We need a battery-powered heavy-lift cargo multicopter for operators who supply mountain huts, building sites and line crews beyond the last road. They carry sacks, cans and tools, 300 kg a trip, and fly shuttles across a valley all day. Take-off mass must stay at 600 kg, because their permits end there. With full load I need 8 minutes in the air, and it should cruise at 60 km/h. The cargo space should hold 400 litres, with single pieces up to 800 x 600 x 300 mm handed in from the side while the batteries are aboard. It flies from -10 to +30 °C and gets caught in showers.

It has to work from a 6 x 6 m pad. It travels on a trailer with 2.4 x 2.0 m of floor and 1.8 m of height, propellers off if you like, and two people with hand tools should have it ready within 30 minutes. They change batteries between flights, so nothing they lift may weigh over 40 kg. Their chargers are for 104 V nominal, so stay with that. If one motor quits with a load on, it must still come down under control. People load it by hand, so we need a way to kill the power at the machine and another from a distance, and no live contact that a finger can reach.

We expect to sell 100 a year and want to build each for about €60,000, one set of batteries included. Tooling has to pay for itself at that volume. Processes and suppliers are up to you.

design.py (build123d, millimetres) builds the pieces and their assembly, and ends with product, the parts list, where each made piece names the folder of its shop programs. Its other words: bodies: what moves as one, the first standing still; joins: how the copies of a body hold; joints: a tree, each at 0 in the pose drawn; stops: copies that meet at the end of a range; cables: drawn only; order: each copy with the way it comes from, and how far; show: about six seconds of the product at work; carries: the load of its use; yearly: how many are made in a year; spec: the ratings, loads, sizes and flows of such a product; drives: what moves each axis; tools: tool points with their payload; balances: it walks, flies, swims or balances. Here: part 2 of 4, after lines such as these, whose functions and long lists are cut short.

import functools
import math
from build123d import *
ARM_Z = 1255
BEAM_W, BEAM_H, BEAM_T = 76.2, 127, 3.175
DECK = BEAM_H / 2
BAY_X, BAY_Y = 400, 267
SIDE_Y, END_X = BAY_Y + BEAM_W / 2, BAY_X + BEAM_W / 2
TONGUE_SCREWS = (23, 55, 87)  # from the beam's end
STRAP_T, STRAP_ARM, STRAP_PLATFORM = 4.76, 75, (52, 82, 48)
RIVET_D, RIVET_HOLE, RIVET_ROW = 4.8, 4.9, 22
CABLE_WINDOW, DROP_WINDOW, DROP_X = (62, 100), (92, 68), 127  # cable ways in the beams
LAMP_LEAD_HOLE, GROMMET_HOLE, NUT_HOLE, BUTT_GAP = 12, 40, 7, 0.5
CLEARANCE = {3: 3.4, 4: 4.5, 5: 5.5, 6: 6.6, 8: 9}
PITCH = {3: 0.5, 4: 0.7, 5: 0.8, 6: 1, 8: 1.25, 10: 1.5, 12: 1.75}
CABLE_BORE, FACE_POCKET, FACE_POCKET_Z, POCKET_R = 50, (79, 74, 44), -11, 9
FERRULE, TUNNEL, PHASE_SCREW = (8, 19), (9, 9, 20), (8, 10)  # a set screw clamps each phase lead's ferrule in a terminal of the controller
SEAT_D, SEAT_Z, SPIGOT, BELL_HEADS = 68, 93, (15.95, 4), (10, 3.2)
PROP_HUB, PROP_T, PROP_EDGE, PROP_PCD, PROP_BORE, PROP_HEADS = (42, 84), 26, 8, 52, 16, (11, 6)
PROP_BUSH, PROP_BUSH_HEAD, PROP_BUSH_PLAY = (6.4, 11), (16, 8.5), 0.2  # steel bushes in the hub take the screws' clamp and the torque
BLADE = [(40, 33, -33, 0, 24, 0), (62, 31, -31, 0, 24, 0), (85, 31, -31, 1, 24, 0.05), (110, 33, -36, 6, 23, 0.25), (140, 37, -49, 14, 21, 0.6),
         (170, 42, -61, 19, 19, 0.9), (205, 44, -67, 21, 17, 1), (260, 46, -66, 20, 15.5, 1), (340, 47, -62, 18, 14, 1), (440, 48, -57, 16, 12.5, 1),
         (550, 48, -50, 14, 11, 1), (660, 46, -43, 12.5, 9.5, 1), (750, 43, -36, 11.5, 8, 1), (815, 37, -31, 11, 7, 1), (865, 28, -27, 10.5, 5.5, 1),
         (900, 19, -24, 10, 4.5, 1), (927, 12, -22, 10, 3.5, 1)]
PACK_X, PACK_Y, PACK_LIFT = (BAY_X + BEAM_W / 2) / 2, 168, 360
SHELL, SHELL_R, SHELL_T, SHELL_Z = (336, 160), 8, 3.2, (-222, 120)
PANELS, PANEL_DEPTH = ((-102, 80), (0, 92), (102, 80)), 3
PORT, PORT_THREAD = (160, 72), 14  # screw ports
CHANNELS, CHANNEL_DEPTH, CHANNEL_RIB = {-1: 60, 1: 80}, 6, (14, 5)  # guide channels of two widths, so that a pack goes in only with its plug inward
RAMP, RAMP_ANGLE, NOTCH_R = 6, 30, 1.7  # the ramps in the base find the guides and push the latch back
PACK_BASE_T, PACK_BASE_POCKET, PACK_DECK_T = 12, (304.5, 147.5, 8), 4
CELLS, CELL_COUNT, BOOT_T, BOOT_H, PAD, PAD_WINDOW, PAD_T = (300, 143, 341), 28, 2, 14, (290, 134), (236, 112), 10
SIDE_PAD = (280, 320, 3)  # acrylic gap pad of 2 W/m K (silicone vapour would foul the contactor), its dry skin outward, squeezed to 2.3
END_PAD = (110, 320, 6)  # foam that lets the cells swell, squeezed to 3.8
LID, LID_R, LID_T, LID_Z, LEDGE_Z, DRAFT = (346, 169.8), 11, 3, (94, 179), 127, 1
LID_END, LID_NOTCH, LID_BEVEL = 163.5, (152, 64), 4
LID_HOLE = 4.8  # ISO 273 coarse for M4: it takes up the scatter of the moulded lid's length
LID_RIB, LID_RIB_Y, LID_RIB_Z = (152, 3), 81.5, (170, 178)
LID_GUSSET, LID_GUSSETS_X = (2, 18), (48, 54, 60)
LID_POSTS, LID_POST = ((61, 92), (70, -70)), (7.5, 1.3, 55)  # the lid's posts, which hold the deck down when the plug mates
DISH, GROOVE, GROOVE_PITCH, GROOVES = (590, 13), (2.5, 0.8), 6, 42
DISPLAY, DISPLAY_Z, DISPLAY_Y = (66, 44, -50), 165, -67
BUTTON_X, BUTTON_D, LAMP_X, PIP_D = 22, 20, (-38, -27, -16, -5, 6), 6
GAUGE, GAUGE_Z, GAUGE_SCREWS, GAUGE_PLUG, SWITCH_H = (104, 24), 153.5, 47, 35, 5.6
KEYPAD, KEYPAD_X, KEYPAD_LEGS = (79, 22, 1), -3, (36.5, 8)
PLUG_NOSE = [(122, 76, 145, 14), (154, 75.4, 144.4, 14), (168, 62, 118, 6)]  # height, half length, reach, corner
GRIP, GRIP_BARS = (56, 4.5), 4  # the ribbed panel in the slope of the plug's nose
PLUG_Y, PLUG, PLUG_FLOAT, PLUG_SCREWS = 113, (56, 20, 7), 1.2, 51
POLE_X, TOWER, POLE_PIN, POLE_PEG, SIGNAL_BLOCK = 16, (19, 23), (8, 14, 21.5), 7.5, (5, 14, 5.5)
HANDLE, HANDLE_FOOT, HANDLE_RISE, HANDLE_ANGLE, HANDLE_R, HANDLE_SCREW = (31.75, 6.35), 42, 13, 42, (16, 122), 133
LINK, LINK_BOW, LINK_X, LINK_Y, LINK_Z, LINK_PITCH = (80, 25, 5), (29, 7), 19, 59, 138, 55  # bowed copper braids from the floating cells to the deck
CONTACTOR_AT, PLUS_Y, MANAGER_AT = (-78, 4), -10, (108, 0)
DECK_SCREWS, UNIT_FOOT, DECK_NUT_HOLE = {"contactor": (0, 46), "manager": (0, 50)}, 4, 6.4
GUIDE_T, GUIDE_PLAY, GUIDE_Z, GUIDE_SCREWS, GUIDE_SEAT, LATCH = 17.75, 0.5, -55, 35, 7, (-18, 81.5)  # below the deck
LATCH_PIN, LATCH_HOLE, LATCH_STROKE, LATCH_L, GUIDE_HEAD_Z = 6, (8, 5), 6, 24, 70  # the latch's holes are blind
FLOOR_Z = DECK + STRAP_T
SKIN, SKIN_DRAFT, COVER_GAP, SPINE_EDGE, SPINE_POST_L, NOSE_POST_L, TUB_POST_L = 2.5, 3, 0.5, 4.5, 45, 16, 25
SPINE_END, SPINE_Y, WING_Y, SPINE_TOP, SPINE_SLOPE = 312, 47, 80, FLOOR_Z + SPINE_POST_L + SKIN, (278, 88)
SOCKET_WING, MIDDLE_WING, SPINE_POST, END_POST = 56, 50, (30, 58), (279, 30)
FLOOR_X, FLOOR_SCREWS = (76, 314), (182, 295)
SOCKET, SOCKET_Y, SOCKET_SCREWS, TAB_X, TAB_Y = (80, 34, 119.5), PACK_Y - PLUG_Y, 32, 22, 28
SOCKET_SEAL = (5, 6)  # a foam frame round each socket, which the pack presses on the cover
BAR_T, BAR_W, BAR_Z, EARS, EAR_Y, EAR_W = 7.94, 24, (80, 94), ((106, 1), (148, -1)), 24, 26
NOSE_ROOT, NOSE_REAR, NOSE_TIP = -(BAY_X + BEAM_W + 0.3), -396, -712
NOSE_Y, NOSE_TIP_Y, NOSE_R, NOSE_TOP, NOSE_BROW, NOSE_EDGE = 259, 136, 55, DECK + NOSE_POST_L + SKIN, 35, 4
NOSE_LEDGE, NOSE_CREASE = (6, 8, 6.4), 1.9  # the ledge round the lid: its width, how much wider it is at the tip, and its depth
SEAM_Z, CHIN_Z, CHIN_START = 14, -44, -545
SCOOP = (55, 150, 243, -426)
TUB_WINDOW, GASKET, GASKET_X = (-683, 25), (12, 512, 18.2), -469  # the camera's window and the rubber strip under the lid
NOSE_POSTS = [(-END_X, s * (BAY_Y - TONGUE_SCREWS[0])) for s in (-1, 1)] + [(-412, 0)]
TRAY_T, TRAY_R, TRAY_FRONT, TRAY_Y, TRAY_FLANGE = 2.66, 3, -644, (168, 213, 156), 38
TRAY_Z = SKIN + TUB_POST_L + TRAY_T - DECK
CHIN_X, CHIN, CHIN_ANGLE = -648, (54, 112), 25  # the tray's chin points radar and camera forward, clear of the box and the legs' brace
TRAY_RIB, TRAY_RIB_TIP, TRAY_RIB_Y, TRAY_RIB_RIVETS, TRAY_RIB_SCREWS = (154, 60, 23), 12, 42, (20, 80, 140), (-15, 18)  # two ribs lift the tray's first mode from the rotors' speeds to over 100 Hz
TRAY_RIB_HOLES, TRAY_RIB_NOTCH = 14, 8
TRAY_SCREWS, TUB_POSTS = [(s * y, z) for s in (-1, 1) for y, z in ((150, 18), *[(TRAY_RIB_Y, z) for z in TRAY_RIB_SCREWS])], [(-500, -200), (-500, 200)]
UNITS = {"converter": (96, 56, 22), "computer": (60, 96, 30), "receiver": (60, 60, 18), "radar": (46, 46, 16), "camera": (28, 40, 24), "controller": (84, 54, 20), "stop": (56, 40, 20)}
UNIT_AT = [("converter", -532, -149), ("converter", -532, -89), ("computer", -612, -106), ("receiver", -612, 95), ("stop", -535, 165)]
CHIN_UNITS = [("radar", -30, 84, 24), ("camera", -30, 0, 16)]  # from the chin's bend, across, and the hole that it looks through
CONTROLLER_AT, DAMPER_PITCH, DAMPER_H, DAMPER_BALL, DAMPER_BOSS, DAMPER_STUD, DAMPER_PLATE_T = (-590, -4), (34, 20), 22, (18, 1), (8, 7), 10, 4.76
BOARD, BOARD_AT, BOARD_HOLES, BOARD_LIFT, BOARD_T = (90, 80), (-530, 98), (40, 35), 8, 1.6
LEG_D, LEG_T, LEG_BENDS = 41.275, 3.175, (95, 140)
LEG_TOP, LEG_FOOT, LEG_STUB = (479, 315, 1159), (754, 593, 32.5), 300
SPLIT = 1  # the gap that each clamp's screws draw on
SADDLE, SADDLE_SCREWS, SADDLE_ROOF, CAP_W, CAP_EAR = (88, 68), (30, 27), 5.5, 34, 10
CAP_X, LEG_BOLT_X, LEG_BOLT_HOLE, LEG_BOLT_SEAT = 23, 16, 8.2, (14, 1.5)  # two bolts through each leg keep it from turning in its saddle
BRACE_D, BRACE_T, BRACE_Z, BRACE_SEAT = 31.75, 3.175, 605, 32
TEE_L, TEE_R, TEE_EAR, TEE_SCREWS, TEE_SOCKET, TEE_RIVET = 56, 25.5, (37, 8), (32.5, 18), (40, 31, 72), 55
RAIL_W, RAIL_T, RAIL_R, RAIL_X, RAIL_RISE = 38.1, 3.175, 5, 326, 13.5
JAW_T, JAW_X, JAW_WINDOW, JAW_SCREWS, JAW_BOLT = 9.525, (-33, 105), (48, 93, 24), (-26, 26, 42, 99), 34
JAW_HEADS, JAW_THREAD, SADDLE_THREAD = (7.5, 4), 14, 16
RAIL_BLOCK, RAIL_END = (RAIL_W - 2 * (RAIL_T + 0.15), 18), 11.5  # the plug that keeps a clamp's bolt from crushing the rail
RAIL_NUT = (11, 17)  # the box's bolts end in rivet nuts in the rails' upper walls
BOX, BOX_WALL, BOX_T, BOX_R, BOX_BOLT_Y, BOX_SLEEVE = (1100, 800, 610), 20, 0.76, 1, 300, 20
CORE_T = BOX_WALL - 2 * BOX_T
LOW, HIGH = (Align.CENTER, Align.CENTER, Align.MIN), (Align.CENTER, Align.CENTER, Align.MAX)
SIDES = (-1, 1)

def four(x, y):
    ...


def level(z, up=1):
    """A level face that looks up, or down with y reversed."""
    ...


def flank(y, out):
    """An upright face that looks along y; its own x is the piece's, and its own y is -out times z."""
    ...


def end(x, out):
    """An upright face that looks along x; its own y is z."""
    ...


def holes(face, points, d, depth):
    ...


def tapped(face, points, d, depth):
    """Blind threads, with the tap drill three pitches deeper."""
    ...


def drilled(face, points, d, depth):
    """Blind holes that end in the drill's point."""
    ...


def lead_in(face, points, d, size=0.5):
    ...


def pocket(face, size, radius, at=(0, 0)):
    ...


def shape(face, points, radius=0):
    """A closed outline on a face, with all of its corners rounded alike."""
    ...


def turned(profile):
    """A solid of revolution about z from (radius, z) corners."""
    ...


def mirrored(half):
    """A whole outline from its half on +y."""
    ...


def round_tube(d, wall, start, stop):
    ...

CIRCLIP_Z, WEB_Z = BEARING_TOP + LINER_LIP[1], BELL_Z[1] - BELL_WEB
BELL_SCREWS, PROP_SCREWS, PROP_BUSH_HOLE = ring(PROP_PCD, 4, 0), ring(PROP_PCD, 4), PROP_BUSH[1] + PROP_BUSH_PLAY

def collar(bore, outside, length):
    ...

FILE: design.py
def aerofoil(radius, lead, trail, pitch, thick, share, hand):
    """One section of a blade along +y: a rounded bar at the root, a cambered wing further out."""
    chord, slope = lead - trail, math.tan(math.radians(pitch))
    points = []
    for k in range(20):
        t = 2 * math.pi * k / 20
        s = (1 - math.cos(t)) / 2
        wing = 5 * (0.2969 * math.sqrt(s) - 0.126 * s - 0.3516 * s ** 2 + 0.2843 * s ** 3 - 0.1036 * s ** 4) + 0.06 * math.sqrt(s) * abs(math.sin(t)) ** 0.4
        bar = 0.5 * abs(math.sin(t)) ** 0.6
        x = lead - s * chord
        z = x * slope + share * 0.1 * chord * s * (1 - s) + math.copysign(thick * (share * wing + (1 - share) * bar), math.sin(t)) * (k % 10 > 0)
        points.append((hand * x, radius, PROP_T / 2 + z))
    return Wire([Edge.make_spline(points, periodic=True, parameters=list(range(21)))])


def propeller(hand):
    """Lift is along +z. It turns clockwise from above if hand is 1, and is then screwed down from above."""
    blade = Solid.make_loft([aerofoil(*row, hand) for row in BLADE])
    heads = level(PROP_T) if hand > 0 else level(0, -1)
    with BuildPart() as prop:
        with BuildSketch():
            Ellipse(*PROP_HUB)
        extrude(amount=PROP_T)
        fillet(prop.edges().filter_by(GeomType.ELLIPSE), PROP_EDGE)
        add([blade, blade.rotate(Axis.Z, 180)])
        holes(heads, [(0, 0)], PROP_BORE, PROP_T)
        holes(heads, PROP_SCREWS, PROP_BUSH_HOLE, PROP_T)
        holes(heads, PROP_SCREWS, PROP_BUSH_HEAD[0] + PROP_BUSH_PLAY, PROP_BUSH_HEAD[1])
    return prop.part


def make_upper_propeller():
    return propeller(1)


def make_lower_propeller():
    return propeller(-1)


PROP_BUSH_L = SEAT_Z + PROP_T - WEB_Z
PROP_BUSH_OUTSIDE = [(PROP_BUSH[1] / 2 - 0.4, 0), (PROP_BUSH[1] / 2, 0.4), (PROP_BUSH[1] / 2, PROP_BUSH_L - PROP_BUSH_HEAD[1]), (PROP_BUSH_HEAD[0] / 2, PROP_BUSH_L - PROP_BUSH_HEAD[1]),
                     (PROP_BUSH_HEAD[0] / 2, PROP_BUSH_L)]


def make_propeller_bush():
    """Bonded flush in the hub, it passes through the bell as a drive pin and stands on the shaft's flange: its screw clamps only steel."""
    with BuildPart() as bush:
        turned([(PROP_BUSH[0] / 2, 0), *PROP_BUSH_OUTSIDE, (PROP_BUSH[0] / 2, PROP_BUSH_L)])
        holes(level(PROP_BUSH_L), [(0, 0)], *PROP_HEADS)
    return bush.part


# ======== Battery pack

def pack_outline(inset=0, panels=False):
    """The plan of the pack: a guide channel in each end, and sunk panels in the long sides."""
    with BuildSketch() as plan:
        RectangleRounded(SHELL[0] - 2 * inset, SHELL[1] - 2 * inset, SHELL_R - inset)
        for side, width in CHANNELS.items():
            with Locations((side * SHELL[0] / 2, 0)):
                Rectangle(2 * (CHANNEL_DEPTH + inset), width + 2 * inset, mode=Mode.SUBTRACT)
        for x, width in PANELS * panels:
            with Locations((x, -SHELL[1] / 2), (x, SHELL[1] / 2)):
                Rectangle(width + 2 * inset, 2 * (PANEL_DEPTH + inset), mode=Mode.SUBTRACT)
    return plan.sketch


CHANNEL_X = SHELL[0] / 2 - CHANNEL_DEPTH


def shell_section():
    outside, inside = pack_outline(0, True), pack_outline(SHELL_T, True)
    with BuildSketch(level(SHELL_Z[0])) as section:
        add(outside)
        add(inside, mode=Mode.SUBTRACT)
        with Locations(*four(CHANNEL_X - SHELL_T, LATCH[0])):
            RectangleRounded(2 * CHANNEL_RIB[1], CHANNEL_RIB[0], 1)
        add(outside, mode=Mode.INTERSECT)
        with Locations(*four(*PORT)):
            Circle(6.5)
            Circle((4 - PITCH[4]) / 2, mode=Mode.SUBTRACT)
    return section.sketch


def make_pack_shell():
    with BuildPart() as shell:
        extrude(shell_section(), SHELL_Z[1] - SHELL_Z[0])
        holes(level(SHELL_Z[1]), four(*PORT), 4, PORT_THREAD)
        holes(level(SHELL_Z[0], -1), four(*PORT), 4, PORT_THREAD)
        for side in SIDES:
            drilled(end(side * CHANNEL_X, side), [LATCH], *LATCH_HOLE)
    return shell.part


RAMP_H = RAMP / math.tan(math.radians(RAMP_ANGLE))


def make_pack_base():
    """Base and deck are bedded on the shell in sealant"""
    foot = SHELL_Z[0] - PACK_BASE_T
    with BuildPart() as base:
        with BuildSketch(level(foot)):
            RectangleRounded(*SHELL, SHELL_R)
        extrude(amount=PACK_BASE_T)
        for side, width in CHANNELS.items():
            with BuildSketch(level(foot + RAMP_H)) as notch:
                with Locations((side * SHELL[0] / 2, 0)):
                    RectangleRounded(2 * CHANNEL_DEPTH, width, NOTCH_R)
            extrude(notch.sketch, PACK_BASE_T, mode=Mode.SUBTRACT)
            extrude(notch.sketch, -RAMP_H, taper=-RAMP_ANGLE, mode=Mode.SUBTRACT)
        pocket(level(SHELL_Z[0]), PACK_BASE_POCKET, POCKET_R)
        holes(level(SHELL_Z[0]), four(*PORT), CLEARANCE[4], PACK_BASE_T)
        holes(level(foot, -1), four(*PORT), 8, 5)
    return base.part


CELLS_Z = SHELL_Z[0] - PACK_BASE_POCKET[2] + BOOT_T
PACK_DECK_Z = SHELL_Z[1] + PACK_DECK_T
SENSE_AT = (55, -42)  # the cells' balance and thermistor socket
CELL_STUDS = [(LINK_PITCH - LINK_X, PLUS_Y), (LINK_X, LINK_Y - LINK_PITCH / 2)]  # plus and minus
CONTACTOR_STUDS, PLUG_STUDS = [(-LINK_X, PLUS_Y), (-LINK_X, LINK_Y - LINK_PITCH / 2)], [(s * LINK_X, LINK_Y + LINK_PITCH / 2) for s in SIDES]
TERMINAL_DEPTH, STUD_H, STUD_HOLE = 13, LINK_Z - PACK_DECK_Z, 23


def make_cell_stack():
    with BuildPart() as stack:
        with BuildSketch(level(CELLS_Z)):
            RectangleRounded(CELLS[0], CELLS[1], POCKET_R)
            with GridLocations((CELLS[0] - 2 * POCKET_R) / CELL_COUNT, CELLS[1], CELL_COUNT - 1, 2):
                Rectangle(1, 4, mode=Mode.SUBTRACT)
        extrude(amount=CELLS[2])
        with BuildSketch(level(CELLS_Z + CELLS[2])):
            with Locations(*CELL_STUDS, SENSE_AT):
                Circle(9)
        extrude(amount=LINK_Z - CELLS_Z - CELLS[2])
        holes(level(LINK_Z), CELL_STUDS, 8, TERMINAL_DEPTH)
    return stack.part


def make_cell_boot():
    """A rubber tray that keeps the cells off the metal of base and shell."""
    with BuildPart() as boot:
        with BuildSketch():
            RectangleRounded(CELLS[0] + 2 * BOOT_T, CELLS[1] + 2 * BOOT_T, POCKET_R + BOOT_T)
        extrude(amount=BOOT_H)
        pocket(level(BOOT_H), (*CELLS[:2], BOOT_H - BOOT_T), POCKET_R)
    return boot.part


def make_cell_pad():
    with BuildPart() as pad:
        with BuildSketch():
            RectangleRounded(*PAD, POCKET_R)
            RectangleRounded(*PAD_WINDOW, POCKET_R, mode=Mode.SUBTRACT)
        extrude(amount=PAD_T)
    return pad.part


def make_side_pad():
    return panel(*SIDE_PAD)


def make_end_pad():
    return panel(*END_PAD)


PACK_UNIT_SCREWS = [(x + s * DECK_SCREWS[name][0], y + s * DECK_SCREWS[name][1]) for name, (x, y) in (("contactor", CONTACTOR_AT), ("manager", MANAGER_AT)) for s in SIDES]
PACK_UNIT_SCREWS += [(s * PLUG_SCREWS, PLUG_Y) for s in SIDES]


def nose_plan(half, reach, corner, root):
    return [(half, root), (half, reach - corner), (half - corner, reach), (corner - half, reach), (-half, reach - corner), (-half, root)]


def make_pack_deck():
    _, half, reach, corner = PLUG_NOSE[0]
    with BuildPart() as deck:
        with BuildSketch() as plan:
            RectangleRounded(*SHELL, SHELL_R)
            Polygon(*nose_plan(half - LID_T - 0.7, reach - LID_T - 0.7, corner, 0), align=None)
            fillet([v for v in plan.vertices() if abs(v.X) < half and v.Y > 0], 1.7)
            with Locations((0, PLUG_Y)):
                RectangleRounded(PLUG[0] + 1, PLUG[1] + 1, 2, mode=Mode.SUBTRACT)
        extrude(amount=PACK_DECK_T)
        holes(level(PACK_DECK_T), four(*PORT), CLEARANCE[4], PACK_DECK_T)
        holes(level(PACK_DECK_T), [*CELL_STUDS, SENSE_AT], STUD_HOLE, PACK_DECK_T)
        holes(level(PACK_DECK_T), PACK_UNIT_SCREWS, DECK_NUT_HOLE, PACK_DECK_T)
    return deck.part


def dish(drop):
    """All that lies above the lid's dished top, when that is lowered by drop."""
    with BuildPart() as air:
        with Locations((0, 0, LID_Z[1] - drop)):
            Box(2 * LID[0], 2 * LID[0], 20, align=LOW)
        with BuildSketch(Plane.XZ):
            with Locations((0, LID_Z[1] - DISH[1] + DISH[0])):
                Circle(DISH[0] + drop)
            Rectangle(LID[0], LID_Z[1] + 10, align=(Align.MIN, Align.MIN), mode=Mode.INTERSECT)
        revolve(axis=Axis.Z)
    return air.part


@functools.cache
def lid_form(inset):
    """The lid as a solid block, or with inset the room inside it."""
    wide, narrow, back = DISPLAY
    top, air = LID_Z[1] + 1, dish(inset)
    edge = LID[1] / 2 + 5
    with BuildPart() as form:
        with BuildSketch(level(LID_Z[0])):
            RectangleRounded(LID[0] - 2 * inset, LID[1] - 2 * inset, LID_R - inset)
        extrude(amount=top - LID_Z[0], taper=DRAFT)
        add(air, mode=Mode.SUBTRACT)
        for s in SIDES:
            step = mirrored([(s * (LID_END - inset), LID_NOTCH[1] - inset), (s * (LID_NOTCH[0] - inset), LID_NOTCH[1] - inset), (s * (LID_NOTCH[0] - inset), LID[1]), (s * LID[0], LID[1])])
            extrude(shape(level(top, -1), step, 4), top - LEDGE_Z + inset, taper=DRAFT, mode=Mode.SUBTRACT)
            split(bisect_by=Plane((s * (LID_END - LID_BEVEL), 0, LID_Z[1]), z_dir=(s, 0, 1)).offset(-inset), keep=Keep.BOTTOM)
        bay = [(wide + 1.2 * inset, edge), (narrow + 0.6 * inset, -back - inset), (-narrow - 0.6 * inset, -back - inset), (-wide - 1.2 * inset, edge)]
        extrude(shape(level(top, -1), bay, 3), top - DISPLAY_Z + inset, taper=5, mode=Mode.SUBTRACT)
        rows = [(z - inset * k / 2, half - inset * (1, 1, 0.5)[k], reach - inset * (1, 1, 0.3)[k], corner - inset / 2) for k, (z, half, reach, corner) in enumerate(PLUG_NOSE)]
        loft([shape(level(z), nose_plan(half, reach, corner, LID[1] / 2 - 3 - inset)) for z, half, reach, corner in rows], ruled=True)
    return form.part


@functools.cache
def under_plug_nose():
    """The notch in the lid's skirt under the plug."""
    z, half, reach, corner = PLUG_NOSE[0]
    lean = (z - LID_Z[0]) * math.tan(math.radians(DRAFT))
    with BuildPart() as notch:
        extrude(shape(level(LID_Z[0]), nose_plan(half + lean + 0.3, reach + lean + 0.3, corner, LID[1] / 2 - 10)), z - LID_Z[0], taper=DRAFT)
    return notch.part


@functools.cache
def lid_room():
    """The inside of the lid, less the two bosses of the gauge board and the four posts."""
    inside, notch, (wide, thick, high) = lid_form(LID_T), under_plug_nose(), LID_POST
    with BuildPart() as post:
        for size in ((wide, thick), (thick, wide)):
            with BuildSketch():
                Rectangle(*size)
            extrude(amount=high, taper=-DRAFT / 2)
    with BuildPart() as room:
        add([inside, notch])
        with BuildSketch(level(DISPLAY_Z - LID_T + 1, -1)):
            with Locations(*[(s * GAUGE_SCREWS, -DISPLAY_Y) for s in SIDES]):
                Circle(3.2)
                Circle(1.15, mode=Mode.SUBTRACT)
        extrude(amount=DISPLAY_Z - LID_T + 1 - GAUGE_Z, mode=Mode.SUBTRACT)
        with Locations(*[(s * x, y, PACK_DECK_Z + 0.3) for x, y in LID_POSTS for s in SIDES]):
            add(post.part, mode=Mode.SUBTRACT)
    return room.part


def make_pack_lid():
    outside, room, sunk = lid_form(0), lid_room(), dish(GROOVE[1])
    with BuildPart() as grooves:
        with BuildSketch(level(DISPLAY_Z - 1)):
            with GridLocations(GROOVE_PITCH, 0, GROOVES, 1):
                Rectangle(GROOVE[0], LID[1] - 12)
            with GridLocations(2 * HANDLE_SCREW, 0, 2, 1):
                Rectangle(HANDLE_FOOT + 14, HANDLE[0] + 16, mode=Mode.SUBTRACT)
            with Locations((0, -LID[1] / 2)):
                Rectangle(2 * DISPLAY[0] - 6, LID[1] + 2 * DISPLAY[2] + 8, mode=Mode.SUBTRACT)
        extrude(amount=20)
        add(sunk, mode=Mode.INTERSECT)
    foot, brow = [Vector(0, reach, z) for z, _, reach, _ in PLUG_NOSE[1:]]
    slope, (low, high) = Plane((foot + brow) / 2 - Vector(0, 0, GROOVE[1]), (1, 0, 0), Vector(1, 0, 0).cross(foot - brow)), LID_RIB_Z
    with BuildPart() as lid:
        add(outside)
        with BuildSketch(level(low)):
            with Locations((0, LID_RIB_Y)):
                Rectangle(*LID_RIB)
        extrude(amount=high - low, taper=DRAFT)
        for x in [s * x for x in LID_GUSSETS_X for s in SIDES]:
            extrude(shape(end(x, 1), [(LID_RIB_Y - LID_GUSSET[1], low), (LID_RIB_Y, low), (LID_RIB_Y, high)]), LID_GUSSET[0] / 2, both=True)
        add([room, grooves.part], mode=Mode.SUBTRACT)
        with BuildSketch(slope):
            with GridLocations(0, GROOVE_PITCH, 1, GRIP_BARS):
                Rectangle(*GRIP)
        extrude(amount=LID_T, dir=(0, 0, 1), mode=Mode.SUBTRACT)
        holes(level(LEDGE_Z), four(*PORT), LID_HOLE, LID_T)
        holes(level(LID_Z[1]), [(s * HANDLE_SCREW, 0) for s in SIDES], CLEARANCE[6], LID_T)
        holes(level(DISPLAY_Z), [(x, DISPLAY_Y) for x in LAMP_X], PIP_D + 0.5, LID_T)
        holes(level(DISPLAY_Z), [(BUTTON_X, DISPLAY_Y)], BUTTON_D + 0.6, LID_T)
    return lid.part


def handle_path():
    """The centre line of the handle's half from its crown outward: arch, straight, bend, foot."""
    a, (small, arch) = math.radians(HANDLE_ANGLE), HANDLE_R
    crown = HANDLE[1] / 2 + (small + arch) * (1 - math.cos(a)) + HANDLE_RISE * math.sin(a)
    p = (arch * math.sin(a), crown - arch * (1 - math.cos(a)))
    q = (p[0] + HANDLE_RISE * math.cos(a), p[1] - HANDLE_RISE * math.sin(a))
    r = (q[0] + small * math.sin(a), HANDLE[1] / 2)
    return [(0, crown), p, q, r, (r[0] + HANDLE_FOOT, r[1])]


def make_pack_handle():
    crown, p, q, r, tip = handle_path()
    back = lambda point: (-point[0], point[1])
    with BuildPart() as handle:
        with BuildLine(Plane.XZ) as path:
            Line(back(tip), back(r))
            RadiusArc(back(r), back(q), -HANDLE_R[0])
            Line(back(q), back(p))
            ThreePointArc(back(p), crown, p)
            Line(p, q)
            RadiusArc(q, r, -HANDLE_R[0])
            Line(r, tip)
        with BuildSketch(Plane.YZ.offset(-tip[0])):
            with Locations((0, tip[1])):
                Rectangle(*HANDLE)
        sweep(path=path.line)
        holes(level(HANDLE[1]), [(s * HANDLE_SCREW, 0) for s in SIDES], 6, HANDLE[1])
    return handle.part


def make_gauge_keypad():
    """Five light pips and the button on one thin web, which four legs press up under the lid."""
    room = DISPLAY_Z - LID_T - GAUGE_Z
    with BuildPart() as keypad:
        with BuildSketch():
            with Locations((KEYPAD_X, 0)):
                RectangleRounded(*KEYPAD[:2], 3)
        extrude(amount=-KEYPAD[2])
        with Locations(*[(KEYPAD_X + x, y) for x, y in four(*KEYPAD_LEGS)]):
            Cone(1.5, 2, room + 0.3, align=HIGH)
        with BuildSketch():
            with Locations(*[(x, 0) for x in LAMP_X]):
                Circle(PIP_D / 2)
            with Locations((BUTTON_X, 0)):
                Circle(BUTTON_D / 2)
        extrude(amount=LID_T + 0.5)
        with Locations((BUTTON_X, 0)):
            Cylinder(2, room - SWITCH_H, align=HIGH)
    return keypad.part


def bare_board(size, screws, hole):
    with BuildPart() as board:
        with BuildSketch():
            Rectangle(*size)
        extrude(amount=BOARD_T)
        holes(level(BOARD_T), screws, hole, BOARD_T)
    return board.part


def make_gauge_board():
    return bare_board(GAUGE, [(s * GAUGE_SCREWS, 0) for s in SIDES], 3.2)


def guide(channel):
    """x stands out from the beam toward the pack; the head reaches back over the beam and holds the latch."""
    face, half = end(GUIDE_T, 1), channel / 2 - GUIDE_PLAY
    with BuildPart() as rail:
        extrude(shape(face, [(s * half, z) for s, z in ((-1, GUIDE_Z), (1, GUIDE_Z), (1, LID_Z[0]), (-1, LID_Z[0]))], 4), -LATCH_L)
        with Locations((0, 0, GUIDE_HEAD_Z)):
            Box(LATCH_L, 2 * channel, 2 * BEAM_H, align=(Align.MAX, Align.CENTER, Align.MAX), mode=Mode.SUBTRACT)
        chamfer(rail.edges().group_by(Axis.X)[-1], 1)
        holes(face, [(0, s * GUIDE_SCREWS) for s in SIDES], CLEARANCE[5], GUIDE_T)
        holes(face, [(0, s * GUIDE_SCREWS) for s in SIDES], 11, GUIDE_T - GUIDE_SEAT)
        holes(face, [(-LATCH[0], LATCH[1])], 12, LATCH_L)
    return rail.part


def make_pack_guide():
    return guide(CHANNELS[1])


def make_narrow_guide():
    return guide(CHANNELS[-1])


def flanged_unit(size, screws):
    """A bought block on a flat foot."""
    with BuildPart() as unit:
        Box(*size, align=LOW)
        fillet(unit.edges().filter_by(Axis.Z), 3)
        Box(12, 2 * screws[1] + 12, UNIT_FOOT, align=LOW)
        holes(level(UNIT_FOOT), [(0, s * screws[1]) for s in SIDES], CLEARANCE[4], UNIT_FOOT)
    return unit.part


CONTACTOR, FUSE, MANAGER, LINK_HOLES = (90, 78, 36), (26, 36, 24), (70, 88, 14), [(s * LINK_PITCH / 2, 0) for s in SIDES]
CONTACTOR_THREADS, PLUG_THREADS = [(x - CONTACTOR_AT[0], y - CONTACTOR_AT[1]) for x, y in CONTACTOR_STUDS], [(x, y - PLUG_Y) for x, y in PLUG_STUDS]


def make_contactor():
    with BuildPart() as contactor:
        add(flanged_unit(CONTACTOR, DECK_SCREWS["contactor"]))
        with Locations(*[(x - 2, y) for x, y in CONTACTOR_THREADS]):
            Box(28, LINK[1], STUD_H, align=LOW)
        holes(level(STUD_H), CONTACTOR_THREADS, 8, TERMINAL_DEPTH)
    return contactor.part


def make_pack_link():
    """Its pressed ends lie flat, and the loose bow between them gives a millimetre or two each way."""
    (length, width, thick), (span, sag) = LINK, LINK_BOW
    with BuildPart() as link:
        with BuildLine(Plane.XZ) as path:
            run = Line((-length / 2, thick / 2), (-span / 2, thick / 2))
            for x, z in ((-span / 4, (thick - sag) / 2), (span / 4, (thick - sag) / 2), (span / 2, thick / 2)):
                run = TangentArc(run @ 1, (x, z), tangent=run % 1)
            Line(run @ 1, (length / 2, thick / 2))
        with BuildSketch(Plane.YZ.offset(-length / 2)):
            Rectangle(width, thick, align=(Align.CENTER, Align.MIN))
        sweep(path=path.line)
        holes(level(LINK[2]), LINK_HOLES, CLEARANCE[8], LINK[2])
    return link.part


def make_fuse():
    """Its blades bridge from the contactor to the plug, which both stand on the deck."""
    with BuildPart() as fuse:
        Box(*LINK, align=LOW)
        with Locations((0, 0, LINK[2] / 2)):
            Box(*FUSE)
        holes(level(LINK[2]), LINK_HOLES, CLEARANCE[8], LINK[2])
    return fuse.part


def make_pack_manager():
    return flanged_unit(MANAGER, DECK_SCREWS["manager"])


def plug_outline(play):
    """One cut corner keys the plug."""
    x, y = PLUG[0] / 2 + play, PLUG[1] / 2 + play
    return [(-x, -y), (x, -y), (x, y - 5), (x - 5, y), (-x, y)]


POLES_AT = [(s * POLE_X, 0) for s in SIDES]


def make_pack_plug():
    """The short block between its towers holds the signal contacts and the mate loop."""
    nose = level(-PLUG[2] - PACK_DECK_T, -1)
    with BuildPart() as plug:
        Box(PLUG[0] + 4, PLUG[1] + 8, 20, align=LOW)
        Box(2 * PLUG_SCREWS + 12, PLUG[1] + 8, UNIT_FOOT, align=LOW)
        extrude(shape(Plane.XY, plug_outline(0), 2), -PLUG[2] - PACK_DECK_T)
        holes(level(UNIT_FOOT), [(s * PLUG_SCREWS, 0) for s in SIDES], CLEARANCE[4], UNIT_FOOT)
        with Locations(*[(x, y + 1) for x, y in PLUG_THREADS]):
            Box(LINK[1], 27, STUD_H, align=LOW)
        holes(level(STUD_H), PLUG_THREADS, 8, TERMINAL_DEPTH)
        with BuildSketch(nose):
            with Locations(*POLES_AT):
                Circle(TOWER[0] / 2)
                Circle(POLE_PIN[1] / 2, mode=Mode.SUBTRACT)
                Circle(POLE_PEG / 2)
        extrude(amount=TOWER[1])
        with Locations(nose):
            Box(*SIGNAL_BLOCK, align=LOW)
    return plug.part


def make_latch_body():
    with BuildPart() as body:
        Cylinder(6, LATCH_L - 0.5, align=HIGH)
        with BuildSketch():
            RegularPolygon(7, 6, major_radius=False)
        extrude(amount=6)
        holes(level(6), [(0, 0)], LATCH_PIN + 0.05, 2 * LATCH_L)
    return body.part

def make_latch_pin():
    with BuildPart() as pin:
        tip = 0.5 - LATCH_L - LATCH_STROKE
        turned([(0, tip), (2.2, tip), (LATCH_PIN / 2, tip + 0.8), (LATCH_PIN / 2, 6), (6.5, 6), (6.5, 12), (10.5, 14), (10.5, 18), (8, 20), (0, 20)])
    return pin.part


# ======== Spine

def spine_plan(grow=0):
    """The half on +x, +y: a waist with a wing at the middle and one at the socket."""
    y, wing = SPINE_Y + grow, WING_Y + grow
    return [(MIDDLE_WING - 12, wing), (MIDDLE_WING, wing - 14), (MIDDLE_WING, y + 10), (MIDDLE_WING + 12, y), (PACK_X - SOCKET_WING - grow, y), (PACK_X - SOCKET_WING - grow, wing),
            (PACK_X + SOCKET_WING + grow, wing), (PACK_X + SOCKET_WING + grow, y), (SPINE_END + grow, y)]


@functools.cache
def spine_form(inset, below=0):
    """The cover as a solid, run on below its edge if asked."""
    half = spine_plan()
    slope_x, slope_z = SPINE_SLOPE
    run = Vector(SPINE_END - slope_x, 0, slope_z - SPINE_TOP).normalized()
    with BuildPart() as form:
        with BuildSketch(level(FLOOR_Z - below)):
            add(shape(Plane.XY, mirrored([*[(-x, y) for x, y in half[::-1]], *half]), 9))
            if inset:
                offset(amount=below * math.tan(math.radians(SKIN_DRAFT)) - inset)
        extrude(amount=SPINE_TOP - FLOOR_Z + below - inset, taper=SKIN_DRAFT)
        for s in SIDES:
            split(bisect_by=Plane((s * (slope_x + 10), 0, SPINE_TOP), z_dir=(-s * run.Z, 0, run.X)).offset(-inset), keep=Keep.BOTTOM)
        fillet([e for e in form.edges() if min(v.Z for v in e.vertices()) > FLOOR_Z + 1], SPINE_EDGE - inset)
    return form.part


SPINE_POSTS = [*four(*SPINE_POST), *four(*END_POST)]


def make_spine_cover():
    outside, inside = spine_form(0), spine_form(SKIN)
    with BuildPart() as cover:
        add(outside)
        add(inside, mode=Mode.SUBTRACT)
        split(bisect_by=level(FLOOR_Z + COVER_GAP))
        for at in four(PACK_X, SOCKET_Y):
            pocket(level(SPINE_TOP), (SOCKET[0] + 1, SOCKET[1] + 1, SKIN + 0.5), 4, at)
        holes(level(SPINE_TOP), SPINE_POSTS, CLEARANCE[4], SKIN + 1)
    return cover.part


SOCKET_FEET = [(PACK_X + x, y) for x, y in four(SOCKET_SCREWS, SOCKET_Y)]


def make_spine_floor():
    half = [(FLOOR_X[0], SPINE_Y + 1), *spine_plan(1)[4:]]
    with BuildPart() as floor:
        extrude(shape(Plane.XY, mirrored(half), 4), STRAP_T)
        pocket(level(STRAP_T), (DROP_WINDOW[0], DROP_WINDOW[1] + 6, STRAP_T), 4, (DROP_X, 0))
        holes(level(STRAP_T), [(x, 0) for x in FLOOR_SCREWS], CLEARANCE[5], STRAP_T)
        holes(level(STRAP_T), SOCKET_FEET, CLEARANCE[5], STRAP_T)
        holes(level(STRAP_T), mirrored([END_POST]), 4, STRAP_T)
    return floor.part


SEAL_WINDOW = (SOCKET[0] - 0.4, SOCKET[1] - 0.4)
SEAL = (SOCKET[0] + 2 * SOCKET_SEAL[0], SOCKET[1] + 2 * SOCKET_SEAL[0])


def make_socket_seal():
    with BuildPart() as seal:
        with BuildSketch():
            RectangleRounded(*SEAL, POCKET_R)
            RectangleRounded(*SEAL_WINDOW, 4, mode=Mode.SUBTRACT)
        extrude(amount=SOCKET_SEAL[1])
    return seal.part


def make_pack_socket():
    """Its two terminals stand on +y, at the heights of the two busbars."""
    mouth = level(SOCKET[2] - PLUG[2])
    with BuildPart() as socket:
        with BuildSketch(level(FLOOR_Z)):
            RectangleRounded(SOCKET[0], SOCKET[1], 4)
        extrude(amount=SOCKET[2] - FLOOR_Z)
        extrude(shape(level(SOCKET[2]), plug_outline(PLUG_FLOAT), 2), -PLUG[2], mode=Mode.SUBTRACT)
        extrude(shape(level(SOCKET[2], -1), [(x, -y) for x, y in plug_outline(PLUG_FLOAT + 2)], 4), 3, taper=35, mode=Mode.SUBTRACT)
        holes(mouth, POLES_AT, TOWER[0] + 2 * PLUG_FLOAT, TOWER[1])
        pocket(mouth, (SIGNAL_BLOCK[0] + 2 * PLUG_FLOAT, SIGNAL_BLOCK[1] + 2 * PLUG_FLOAT, SIGNAL_BLOCK[2]), PLUG_FLOAT)
        with BuildSketch(mouth.offset(-TOWER[1])):
            with Locations(*POLES_AT):
                Circle(POLE_PIN[1] / 2)
                Circle(POLE_PIN[0] / 2, mode=Mode.SUBTRACT)
        extrude(amount=POLE_PIN[2])
        for s, z in zip(SIDES, BAR_Z):
            with Locations((s * TAB_X, SOCKET_Y - TAB_Y, FLOOR_Z)):
                Box(EAR_W - 2, 20, z - FLOOR_Z, align=LOW)
            holes(level(z), [(s * TAB_X, SOCKET_Y - TAB_Y)], 8, TERMINAL_DEPTH)
        holes(level(FLOOR_Z, -1), [(s * SOCKET_SCREWS, 0) for s in SIDES], 5, 10)
    return socket.part


BAR_TABS = [(x * PACK_X + y * TAB_X, y * TAB_Y) for x in SIDES for y in SIDES]
BAR_EARS = [(s * x, s * side * EAR_Y) for s in SIDES for x, side in EARS]


def make_busbar():
    """Insulated with epoxy powder, but for its contact faces."""
    with BuildPart() as bar:
        with BuildSketch() as plan:
            Rectangle(2 * (PACK_X + TAB_X) + EAR_W, BAR_W)
            for x, y in BAR_TABS + BAR_EARS:
                with Locations((x, math.copysign((TAB_Y + 9) / 2, y))):
                    Rectangle(EAR_W, TAB_Y + 9)
            fillet(plan.vertices(), 3)
        extrude(amount=BAR_T)
        holes(level(BAR_T), BAR_TABS + BAR_EARS, CLEARANCE[8], BAR_T)
    return bar.part


LUG_PITCH, LUG, BRANCH_FUSE, LUG_DROP, FUSE_DROP = 14, (32, 16, 14), (42, 18, 60), 44, 68


def hanging_terminal(body, drop):
    """It hangs under a busbar's ear, which two lips straddle, and takes two cables from below."""
    with BuildPart() as terminal:
        Box(*body, align=HIGH)
        with GridLocations(EAR_W + 3, 0, 2, 1):
            Box(2.5, body[1] - 4, 2.5, align=LOW)
        with GridLocations(LUG_PITCH, 0, 2, 1):
            Cylinder(6.5, drop, align=HIGH)
        holes(level(0), [(0, 0)], 8, TERMINAL_DEPTH)
    return terminal.part


def make_twin_lug():
    return hanging_terminal(LUG, LUG_DROP)


def make_branch_fuse():
    return hanging_terminal(BRANCH_FUSE, FUSE_DROP)



SEAM_SLOPE = (DECK - SEAM_Z) / (NOSE_ROOT - NOSE_TIP)
SEAM_ANGLE, LID_GROW, TUB_GROW = math.degrees(math.atan(SEAM_SLOPE)), (0.7, 3.1), (2.9, 0.3)


def nose_outline(face, grow, root_grow, rear, inset=0):
    """The nose's plan, grown at its tip and its root by what the draft takes off again at the seam."""
    with BuildSketch(face) as plan:
        Polygon(*mirrored([(rear, NOSE_Y + root_grow), (NOSE_ROOT, NOSE_Y + root_grow), (NOSE_TIP - grow, NOSE_TIP_Y + 0.63 * grow)]), align=None)
        fillet([v for v in plan.vertices() if v.X < rear - 1], NOSE_R + grow)
        if inset:
            offset(amount=-inset, kind=Kind.INTERSECTION)
    return plan.sketch


def above_seam():
    return shape(Plane.XZ, [(NOSE_TIP - 20, SEAM_Z - 20 * SEAM_SLOPE), (NOSE_ROOT, DECK), (NOSE_REAR + 40, DECK), (NOSE_REAR + 40, BEAM_H), (NOSE_TIP - 20, BEAM_H)])


@functools.cache
def nose_lid_form(inset):
    """The lid as a solid that runs on past its trimmed edges: a ledge, and the crown that stands in it."""
    rear, start, (wide, wider, deep) = NOSE_REAR + 30, NOSE_ROOT + 10, NOSE_LEDGE
    radius = ((start - NOSE_TIP) ** 2 + (NOSE_TOP - NOSE_BROW) ** 2) / (2 * (NOSE_TOP - NOSE_BROW))
    tiers = []
    for grow, margin, drop in ((LID_GROW[0], 0, deep), (LID_GROW[0] - wider, wide, 0)):
        with BuildPart() as tier:
            extrude(nose_outline(level(0), grow, LID_GROW[1], rear + margin, inset + margin), NOSE_TOP + 5, taper=SKIN_DRAFT)
            with BuildSketch(Plane.XZ):
                with Locations((start, NOSE_TOP - radius)):
                    Circle(radius - inset - drop)
                    Rectangle(200, radius - inset - drop, align=(Align.MIN, Align.MIN))
            extrude(amount=2 * NOSE_Y, both=True, mode=Mode.INTERSECT)
            fillet([e for e in tier.edges() if min(v.Z for v in e.vertices()) > 5 and e.center().X < rear - 8 and abs(e.center().Y) + abs(e.center().X - start) > 1], NOSE_EDGE - inset)
        tiers.append(tier.part)
    with BuildPart() as form:
        add(tiers)
        if not inset:
            fillet([e for e in new_edges(*tiers, combined=form.part) if e.center().X < rear - 8], NOSE_CREASE)
    return form.part


def make_nose_lid():
    outside, inside = nose_lid_form(0), nose_lid_form(SKIN)
    inner, middle, outer, deepest = SCOOP
    with BuildPart() as lid:
        add(outside)
        add(inside, mode=Mode.SUBTRACT)
        extrude(above_seam(), 2 * NOSE_Y, both=True, mode=Mode.INTERSECT)
        split(bisect_by=Plane.YZ.offset(NOSE_REAR), keep=Keep.BOTTOM)
        chamfer([e for e in lid.edges().filter_by(Axis.X) if abs(e.center().Z - DECK) < 0.1 and abs(e.center().Y) > NOSE_Y - 1], 0.4)  # the skirts' edges are deburred
        with BuildSketch(level(DECK)):
            for s in SIDES:
                with BuildLine():
                    ThreePointArc((NOSE_REAR, s * inner), (deepest, s * middle), (NOSE_REAR, s * outer))
                    Line((NOSE_REAR, s * inner), (NOSE_REAR, s * outer))
                make_face()
        extrude(amount=NOSE_TOP, both=True, mode=Mode.SUBTRACT)
        holes(level(NOSE_TOP), NOSE_POSTS, CLEARANCE[5], 5)
    return lid.part


@functools.cache
def nose_tub_form(inset):
    """The tub as a solid that runs on past its trimmed edges."""
    rear, top = NOSE_REAR, DECK + 5
    radius = ((CHIN_START - NOSE_TIP) ** 2 + (DECK + CHIN_Z) ** 2) / (2 * (DECK + CHIN_Z))
    with BuildPart() as form:
        extrude(nose_outline(level(top, -1), *TUB_GROW, rear, inset), top + DECK + 5, taper=SKIN_DRAFT)
        with BuildSketch(Plane.XZ):
            with Locations((CHIN_START, radius - DECK)):
                Circle(radius - inset)
                Rectangle(200, radius - inset, align=(Align.MIN, Align.MAX))
        extrude(amount=2 * NOSE_Y, both=True, mode=Mode.INTERSECT)
        fillet([e for e in form.edges() if max(v.Z for v in e.vertices()) < 0 and e.center().X < rear - 8 and abs(e.center().Y) + abs(e.center().X - CHIN_START) > 1], 8 - inset)
    return form.part


def make_nose_tub():
    outside, inside = nose_tub_form(0), nose_tub_form(SKIN)
    with BuildPart() as tub:
        add(outside)
        add(inside, mode=Mode.SUBTRACT)
        extrude(above_seam(), 2 * NOSE_Y, both=True, mode=Mode.SUBTRACT)
        split(bisect_by=Plane.YZ.offset(NOSE_ROOT), keep=Keep.BOTTOM)
        holes(level(-DECK, -1), TUB_POSTS, CLEARANCE[5], 5)
        holes(level(-DECK, -1), [(TUB_WINDOW[0], 0)], TUB_WINDOW[1], 25)
    return tub.part


def unit_screws(name):
    return [(0, s * (UNITS[name][1] / 2 - 6)) for s in SIDES]


def unit_holes(rows):
    return [(x + u, y + v) for name, x, y, *_ in rows for u, v in unit_screws(name)]


TRAY_FACE, TRAY_WAY = -(BAY_X + BEAM_W), GROMMET_HOLE + 10
TRAY_HOLES = [(unit_holes(UNIT_AT), CLEARANCE[3]), ([(CONTROLLER_AT[0] + u, CONTROLLER_AT[1] + v) for u, v in four(*DAMPER_PITCH)], CLEARANCE[3]),
              ([(BOARD_AT[0] + u, BOARD_AT[1] + v) for u, v in four(*BOARD_HOLES)], 4.2), (TUB_POSTS, CLEARANCE[5]),
              ([(TRAY_FACE - TRAY_T - x, s * TRAY_RIB_Y) for s in SIDES for x in TRAY_RIB_RIVETS], RIVET_HOLE)]
CHIN_HOLES = [(unit_holes(CHIN_UNITS), CLEARANCE[3]), *[([(x, y)], d) for _, x, y, d in CHIN_UNITS]]
CHIN_FACE = Plane((CHIN_X, 0, TRAY_Z - TRAY_T)).rotated((0, CHIN_ANGLE, 0))  # the chin's underside, with its origin on the bend
TRAY_PLAN = [(TRAY_FACE, TRAY_Y[0]), (TRAY_FACE - 12, TRAY_Y[0]), (TRAY_FACE - 12, TRAY_Y[1]), (TRAY_FACE - 70, TRAY_Y[1]), (TRAY_FRONT, TRAY_Y[2]), (TRAY_FRONT, CHIN[1])]


def make_avionics_tray():
    low, tip = TRAY_Z - TRAY_T, CHIN_FACE.from_local_coords((-CHIN[0], 0))
    with BuildPart() as tray:
        folded(Plane.XZ, [(tip.X, tip.Z), (CHIN_X, low), (TRAY_FACE, low), (TRAY_FACE, TRAY_FLANGE)], TRAY_Y[1] + 1, TRAY_T, TRAY_R)
        extrude(shape(Plane.XY, mirrored([*TRAY_PLAN, (NOSE_TIP, CHIN[1])])), BEAM_H, both=True, mode=Mode.INTERSECT)
        for face, pattern in ((level(TRAY_Z), TRAY_HOLES), (CHIN_FACE.offset(TRAY_T), CHIN_HOLES)):
            for points, d in pattern:
                holes(face, points, d, TRAY_T)
        holes(end(TRAY_FACE, 1), TRAY_SCREWS, CLEARANCE[5], TRAY_T)
        holes(end(TRAY_FACE, 1), [(0, 0)], TRAY_WAY, TRAY_T)
    return tray.part


RIB_BEND = TRAY_R + TRAY_T
RIB_WEB = [(TRAY_RIB_NOTCH, TRAY_RIB_NOTCH), (TRAY_RIB_NOTCH, RIB_BEND), (TRAY_RIB[0], RIB_BEND), (TRAY_RIB[0], TRAY_RIB_TIP), (TRAY_RIB_TIP, TRAY_RIB[1]), (RIB_BEND, TRAY_RIB[1]),
           (RIB_BEND, TRAY_RIB_NOTCH)]


def make_tray_rib():
    """x runs forward from the tray's flange and y up from its floor; the rib's two flanges stand along z."""
    (length, height, flange), notch = TRAY_RIB, TRAY_RIB_NOTCH
    with BuildPart() as rib:
        extrude(shape(Plane.XY, RIB_WEB), TRAY_T)
        folded(Plane.YZ.offset((length + notch) / 2), [(0, flange), (0, 0), (notch, 0)], (length - notch) / 2, TRAY_T, TRAY_R)
        folded(Plane.XZ.offset(-(height + notch) / 2), [(0, flange), (0, 0), (notch, 0)], (height - notch) / 2, TRAY_T, TRAY_R)
        holes(flank(0, -1), [(x, TRAY_RIB_HOLES) for x in TRAY_RIB_RIVETS], RIVET_HOLE, TRAY_T)
        holes(end(0, -1), [(TRAY_Z - z, TRAY_RIB_HOLES) for z in TRAY_RIB_SCREWS], CLEARANCE[5], TRAY_T)
    return rib.part


def avionics_unit(name, screws=None):
    """A bought box with tapped feet and a keyed socket on top."""
    size = UNITS[name]
    with BuildPart() as unit:
        Box(*size, align=LOW)
        fillet(unit.edges().filter_by(Axis.Z), 4)
        with Locations((size[0] / 2 - 9, 0, size[2])):
            Box(10, size[1] - 14, 6, align=LOW)
        if name == "camera":
            Cylinder(7, 6, align=HIGH)
        holes(level(0, -1), screws or unit_screws(name), 3, 7)
    return unit.part


def make_damper_plate():
    with BuildPart() as plate:
        with BuildSketch():
            RectangleRounded(*UNITS["controller"][:2], 4)
        extrude(amount=DAMPER_PLATE_T)
        holes(level(DAMPER_PLATE_T), four(*DAMPER_PITCH), CLEARANCE[3], DAMPER_PLATE_T)
    return plate.part


def make_interlock_board():
    return bare_board(BOARD, four(*BOARD_HOLES), 3.2)


# ======== Landing gear

def leg_point(z, x_side=1, y_side=1):
    share = (z - LEG_FOOT[2]) / (LEG_TOP[2] - LEG_FOOT[2])
    return Vector(x_side * (LEG_FOOT[0] + share * (LEG_TOP[0] - LEG_FOOT[0])), y_side * (LEG_FOOT[1] + share * (LEG_TOP[1] - LEG_FOOT[1])), z)


LEG_UP = (Vector(LEG_TOP) - Vector(LEG_FOOT)).normalized()
LEG_LEAN = math.degrees(math.atan2(LEG_FOOT[1] - LEG_TOP[1], LEG_TOP[2] - LEG_FOOT[2]))
LEG_RISE = math.hypot(LEG_FOOT[1] - LEG_TOP[1], LEG_TOP[2] - LEG_FOOT[2])
LEG_CORNERS = [(-LEG_STUB, LEG_RISE), (-LEG_TOP[0], LEG_RISE), (-LEG_FOOT[0], 0), (LEG_FOOT[0], 0), (LEG_TOP[0], LEG_RISE), (LEG_STUB, LEG_RISE)]
TEE_ANGLE = math.degrees(math.asin(-LEG_UP.Y))
BRACE_HALF = leg_point(BRACE_Z).Y - TEE_SOCKET[1]
RAIL_HALF = LEG_FOOT[1] - JAW_BOLT + RAIL_END
SADDLE_H, SADDLE_X = ARM_Z - DECK - LEG_TOP[2], BAY_X - TONGUE_SCREWS[1]
SADDLE_BOLTS, LEG_BOLTS = [(x - TONGUE_SCREWS[1], SIDE_Y - LEG_TOP[1]) for x in TONGUE_SCREWS], [(s * LEG_BOLT_X, 0) for s in SIDES]
LEG_HOLES = [(s * SADDLE_X + x, y) for s in SIDES for x, y in LEG_BOLTS]
STUB_TOP = Plane((0, LEG_RISE, 0)).rotated((-90 - LEG_LEAN, 0, 0)).offset(LEG_D / 2)  # level, once the frame leans


def make_leg_frame():
    with BuildPart() as leg:
        with BuildLine() as path:
            FilletPolyline(*LEG_CORNERS, radius=[*LEG_BENDS, *LEG_BENDS[::-1]])
        with BuildSketch(Plane((*LEG_CORNERS[0], 0), z_dir=(-1, 0, 0))):
            Circle(LEG_D / 2)
            Circle(LEG_D / 2 - LEG_T, mode=Mode.SUBTRACT)
        sweep(path=path.line)
        holes(STUB_TOP.offset(1), LEG_HOLES, LEG_BOLT_HOLE, LEG_D + 2)
    return leg.part


def make_leg_saddle():
    with BuildPart() as saddle:
        with BuildSketch(Plane.YZ):
            with Locations((0, SPLIT / 2)):
                Rectangle(SADDLE[1], SADDLE_H - SPLIT / 2, align=(Align.CENTER, Align.MIN))
            Circle(LEG_D / 2, mode=Mode.SUBTRACT)
        extrude(amount=SADDLE[0] / 2, both=True)
        holes(level(SADDLE_H), SADDLE_BOLTS, CLEARANCE[6], SADDLE_H)
        holes(level(SADDLE_H - SADDLE_ROOF), SADDLE_BOLTS, 11, SADDLE_H)
        tapped(level(SPLIT / 2, -1), four(*SADDLE_SCREWS), 6, SADDLE_THREAD)
        holes(level(SADDLE_H), LEG_BOLTS, 8, SADDLE_H)
    return saddle.part


def half_collar(ear, length, neck=0):
    """Half a collar with two ears, round a leg along z."""
    with BuildSketch() as section:
        Circle(TEE_R)
        Rectangle(2 * (ear[1] + SPLIT / 2), 2 * ear[0])
        if neck:
            Rectangle(4 * TEE_R, neck)
        fillet([v for v in section.vertices() if v.X > 1 and abs(math.hypot(v.X, v.Y) - TEE_R) < 0.01 and abs(v.Y) > 1], 6.5)
        with Locations((SPLIT / 2, 0)):
            Rectangle(4 * TEE_R, 4 * TEE_R, align=(Align.MAX, Align.CENTER), mode=Mode.SUBTRACT)
        Circle(LEG_D / 2, mode=Mode.SUBTRACT)
    extrude(section.sketch, length / 2, both=True)


CAP_SCREWS, CAP_BOLT = [(s * SADDLE_SCREWS[1], SADDLE_SCREWS[0] - CAP_X) for s in SIDES], [(0, LEG_BOLT_X - CAP_X)]


def make_leg_cap():
    seat = end(SPLIT / 2 + CAP_EAR, 1)
    with BuildPart() as cap:
        half_collar((SADDLE[1] / 2, CAP_EAR), CAP_W)
        holes(seat, CAP_SCREWS, CLEARANCE[6], CAP_EAR)
        holes(seat.offset(TEE_R), CAP_SCREWS, 11, TEE_R)
        holes(end(TEE_R, 1), CAP_BOLT, LEG_BOLT_HOLE, TEE_R)
        holes(end(TEE_R, 1), CAP_BOLT, *LEG_BOLT_SEAT)
    return cap.part


def along_brace(distance):
    way = Vector(math.cos(math.radians(TEE_ANGLE)), 0, math.sin(math.radians(TEE_ANGLE)))
    return Plane(way * distance, (0, 1, 0), way)


def make_brace_tee():
    d, start, stop = TEE_SOCKET
    with BuildPart() as tee:
        half_collar(TEE_EAR, TEE_L, d + 1)
        split(bisect_by=along_brace(start), keep=Keep.BOTTOM)
        with BuildSketch(along_brace(start)):
            Circle(d / 2)
            Circle(BRACE_SEAT / 2, mode=Mode.SUBTRACT)
        extrude(amount=stop - start)
        lead_in(along_brace(stop), [(0, 0)], BRACE_SEAT)
        holes(end(SPLIT / 2, -1), four(*TEE_SCREWS), 4, TEE_EAR[1])
        holes(Plane(along_brace(TEE_RIVET).origin + Vector(0, d, 0), z_dir=(0, 1, 0)), [(0, 0)], RIVET_HOLE, 2 * d)
    return tee.part


def make_tee_cap():
    with BuildPart() as cap:
        half_collar(TEE_EAR, TEE_L)
        holes(end(SPLIT / 2, -1), four(*TEE_SCREWS), CLEARANCE[4], TEE_EAR[1])
    return cap.part


BRACE_RIVET = BRACE_HALF + TEE_SOCKET[1] - TEE_RIVET


def make_leg_brace():
    with BuildPart() as brace:
        round_tube(BRACE_D, BRACE_T, -BRACE_HALF, BRACE_HALF)
        holes(level(BRACE_D), [(s * BRACE_RIVET, 0) for s in SIDES], RIVET_HOLE, 2 * BRACE_D)
    return brace.part


RAIL_NUTS, RAIL_BOLTS = [(s * BOX_BOLT_Y, 0) for s in SIDES], [(s * (RAIL_HALF - RAIL_END), 0) for s in SIDES]


def make_box_rail():
    """Its lower wall, which the load stretches, has no hole."""
    with BuildPart() as rail:
        with BuildSketch(Plane.YZ):
            RectangleRounded(RAIL_W, RAIL_W, RAIL_R)
            RectangleRounded(RAIL_W - 2 * RAIL_T, RAIL_W - 2 * RAIL_T, RAIL_R - RAIL_T, mode=Mode.SUBTRACT)
        extrude(amount=RAIL_HALF, both=True)
        holes(level(RAIL_W / 2), RAIL_NUTS, RAIL_NUT[0], RAIL_T + 1)
        lead_in(level(RAIL_W / 2), RAIL_NUTS, RAIL_NUT[0])
        holes(flank(RAIL_W / 2, 1), RAIL_BOLTS, CLEARANCE[6], RAIL_W)
    return rail.part


def jaw():
    """Half a skid clamp with half a lashing eye; x runs inward from the skid, y away from the split. The halves meet only at the eye's end."""
    with BuildSketch() as plate:
        with Locations((JAW_X[0], 0)):
            Rectangle(JAW_X[1] - JAW_X[0], LEG_FOOT[2], align=(Align.MIN, Align.MIN))
            Rectangle(JAW_WINDOW[0] - JAW_X[0], SPLIT, align=(Align.MIN, Align.CENTER), mode=Mode.SUBTRACT)
        Circle(LEG_D / 2, mode=Mode.SUBTRACT)
        with Locations((sum(JAW_WINDOW[:2]) / 2, 0)):
            RectangleRounded(JAW_WINDOW[1] - JAW_WINDOW[0], 2 * JAW_WINDOW[2], 3.5, mode=Mode.SUBTRACT)
    extrude(plate.sketch, JAW_T / 2, both=True)


def make_upper_jaw():
    with BuildPart() as upper:
        jaw()
        holes(flank(LEG_FOOT[2], 1), [(x, 0) for x in JAW_SCREWS], CLEARANCE[4], LEG_FOOT[2])
        holes(flank(LEG_FOOT[2], 1), [(x, 0) for x in JAW_SCREWS], *JAW_HEADS)
        holes(level(JAW_T), [(JAW_BOLT, RAIL_RISE)], CLEARANCE[6], 2 * JAW_T)
    return upper.part


def make_lower_jaw():
    with BuildPart() as lower:
        jaw()
        tapped(flank(0, -1), [(x, 0) for x in JAW_SCREWS], 4, JAW_THREAD)
    return lower.part


def make_rail_block():
    width, length = RAIL_BLOCK
    with BuildPart() as block:
        with BuildSketch():
            RectangleRounded(width, width, 3)
        extrude(amount=length / 2, both=True)
        holes(end(width / 2, 1), [(0, 0)], CLEARANCE[6], width)
    return block.part


# ======== Cargo box

def folded(face, line, reach, thick=BOX_T, radius=BOX_R):
    """A bent sheet: its outer corners in order, anticlockwise, drawn out to both sides of the face."""
    points = [Vector(p) for p in line]
    inward = [Vector(0, 0, 1).cross((b - a).normalized()) for a, b in zip(points, points[1:])]
    inner = [p + (a + b) * thick / (1 + a.dot(b)) for p, a, b in zip(points, [inward[0], *inward], [*inward, inward[-1]])]
    with BuildSketch(face) as section:
        with BuildLine():
            FilletPolyline(*points, radius=radius + thick)
            FilletPolyline(*inner, radius=radius)
            Line(points[0], inner[0])
            Line(points[-1], inner[-1])
        make_face()
    extrude(section.sketch, reach, both=True)


BOX_BOLTS = four(RAIL_X, BOX_BOLT_Y)
CORE_X, LINER_Y, LINER_TOP = BOX[0] / 2 - BOX_WALL - 0.1, BOX[1] / 2 - BOX_WALL + BOX_T, BOX[2] - BOX_T
END_Y, END_Z, END_NOTCH = BOX[1] / 2 - BOX_T, (BOX_T, BOX[2]), 3
END_RIM_Y = BOX[1] / 2 - BOX_WALL - 0.3


def make_box_shell():
    y, z = BOX[1] / 2, BOX[2]
    with BuildPart() as shell:
        folded(Plane.YZ, [(BOX_WALL - y, z), (-y, z), (-y, 0), (y, 0), (y, z), (y - BOX_WALL, z)], BOX[0] / 2)
        holes(level(BOX_T), BOX_BOLTS, CLEARANCE[8], BOX_T)
    return shell.part


def make_box_liner():
    floor = BOX_WALL - BOX_T
    with BuildPart() as liner:
        folded(Plane.YZ, [(-LINER_Y, LINER_TOP), (-LINER_Y, floor), (LINER_Y, floor), (LINER_Y, LINER_TOP)], CORE_X)
        holes(level(BOX_WALL), BOX_BOLTS, CLEARANCE[8], BOX_T)
    return liner.part


def make_box_end():
    """A shallow pan: x is across the box, y up, and its flanges stand along z."""
    low, high = END_Z
    with BuildPart() as pan:
        across = Plane((0, (low + high - BOX_T) / 2, 0), (1, 0, 0), (0, -1, 0))
        folded(across, [(-END_Y, BOX_WALL), (-END_Y, 0), (END_Y, 0), (END_Y, BOX_WALL)], (high - BOX_T - low) / 2 - END_NOTCH)
        folded(Plane.YZ, [(low, BOX_WALL), (low, 0), (high, 0), (high, BOX_WALL)], END_RIM_Y)
    return pan.part


def panel(width, height, thick, bolts=()):
    with BuildPart() as sheet:
        Box(width, height, thick, align=LOW)
        if bolts:
            holes(level(thick), bolts, BOX_SLEEVE + 0.4, thick)
    return sheet.part


END_CORE = (2 * (END_Y - BOX_T - 1.5), BOX[2] - 3 * BOX_T - 3)
FLOOR_CORE, SIDE_CORE = (2 * CORE_X, 2 * END_Y - 3), (2 * CORE_X, BOX[2] - BOX_WALL - 1.5)


def make_end_liner():
    return panel(*END_CORE, BOX_T)


def make_end_core():
    return panel(*END_CORE, CORE_T)


def make_side_core():
    return panel(*SIDE_CORE, CORE_T)


def make_floor_core():
    return panel(*FLOOR_CORE, CORE_T, BOX_BOLTS)


def make_box_sleeve():
    return collar(CLEARANCE[8], BOX_SLEEVE, CORE_T)


# ======== Standard and bought parts

def cap_screw(d, length):
    head, key = {3: (5.5, 2.5), 4: (7, 3), 5: (8.5, 4), 6: (10, 5), 8: (13, 6), 10: (16, 8)}[d]
    with BuildPart() as screw:
        turned([(0, -length), (d / 2, -length), (d / 2, 0), (head / 2, 0), (head / 2, 0.9 * d), (head / 2 - 0.1 * d, d), (0, d)])
        with BuildSketch(level(d)):
            RegularPolygon(key / 2, 6, major_radius=False)
        extrude(amount=-0.55 * d, mode=Mode.SUBTRACT)
    return screw.part


def button_screw(d, length):
    head, key = {3: (5.7, 2), 4: (7.6, 2.5), 5: (9.5, 3), 6: (10.5, 4), 8: (14, 5)}[d]
    high = 0.55 * d
    with BuildPart() as screw:
        turned([(0, -length), (d / 2, -length), (d / 2, 0), (head / 2, 0), (head / 2, 0.25 * high), (0.38 * head, 0.7 * high), (0.62 * key, high), (0, high)])
        with BuildSketch(level(high)):
            RegularPolygon(key / 2, 6, major_radius=False)
        extrude(amount=-0.6 * high, mode=Mode.SUBTRACT)
    return screw.part


def make_phase_screw():
    d, length = PHASE_SCREW
    with BuildPart() as screw:
        turned([(0, -length), (d / 2 - 0.6, -length), (d / 2, 0.6 - length), (d / 2, 0), (0, 0)])
        with BuildSketch():
            RegularPolygon(d / 4, 6, major_radius=False)
        extrude(amount=-d / 2, mode=Mode.SUBTRACT)
    return screw.part


def make_gauge_screw():
    with BuildPart() as screw:
        turned([(0, -9.5), (0.3, -9.5), (1.45, -7.2), (1.45, 0), (2.75, 0), (2.75, 1.4), (1.8, 2.4), (0, 2.4)])
    return screw.part


def lock_nut(d):
    flats, high, top = {5: (8, 4.7, 6.2), 6: (10, 5.2, 7), 8: (13, 6.8, 9.2)}[d]
    with BuildPart() as nut:
        with BuildSketch():
            RegularPolygon(flats / 2, 6, major_radius=False)
        extrude(amount=high)
        Cylinder(0.46 * flats, top, align=LOW)
        holes(level(top), [(0, 0)], d, top)
    return nut.part


FOLD_NUT_H = 16.1
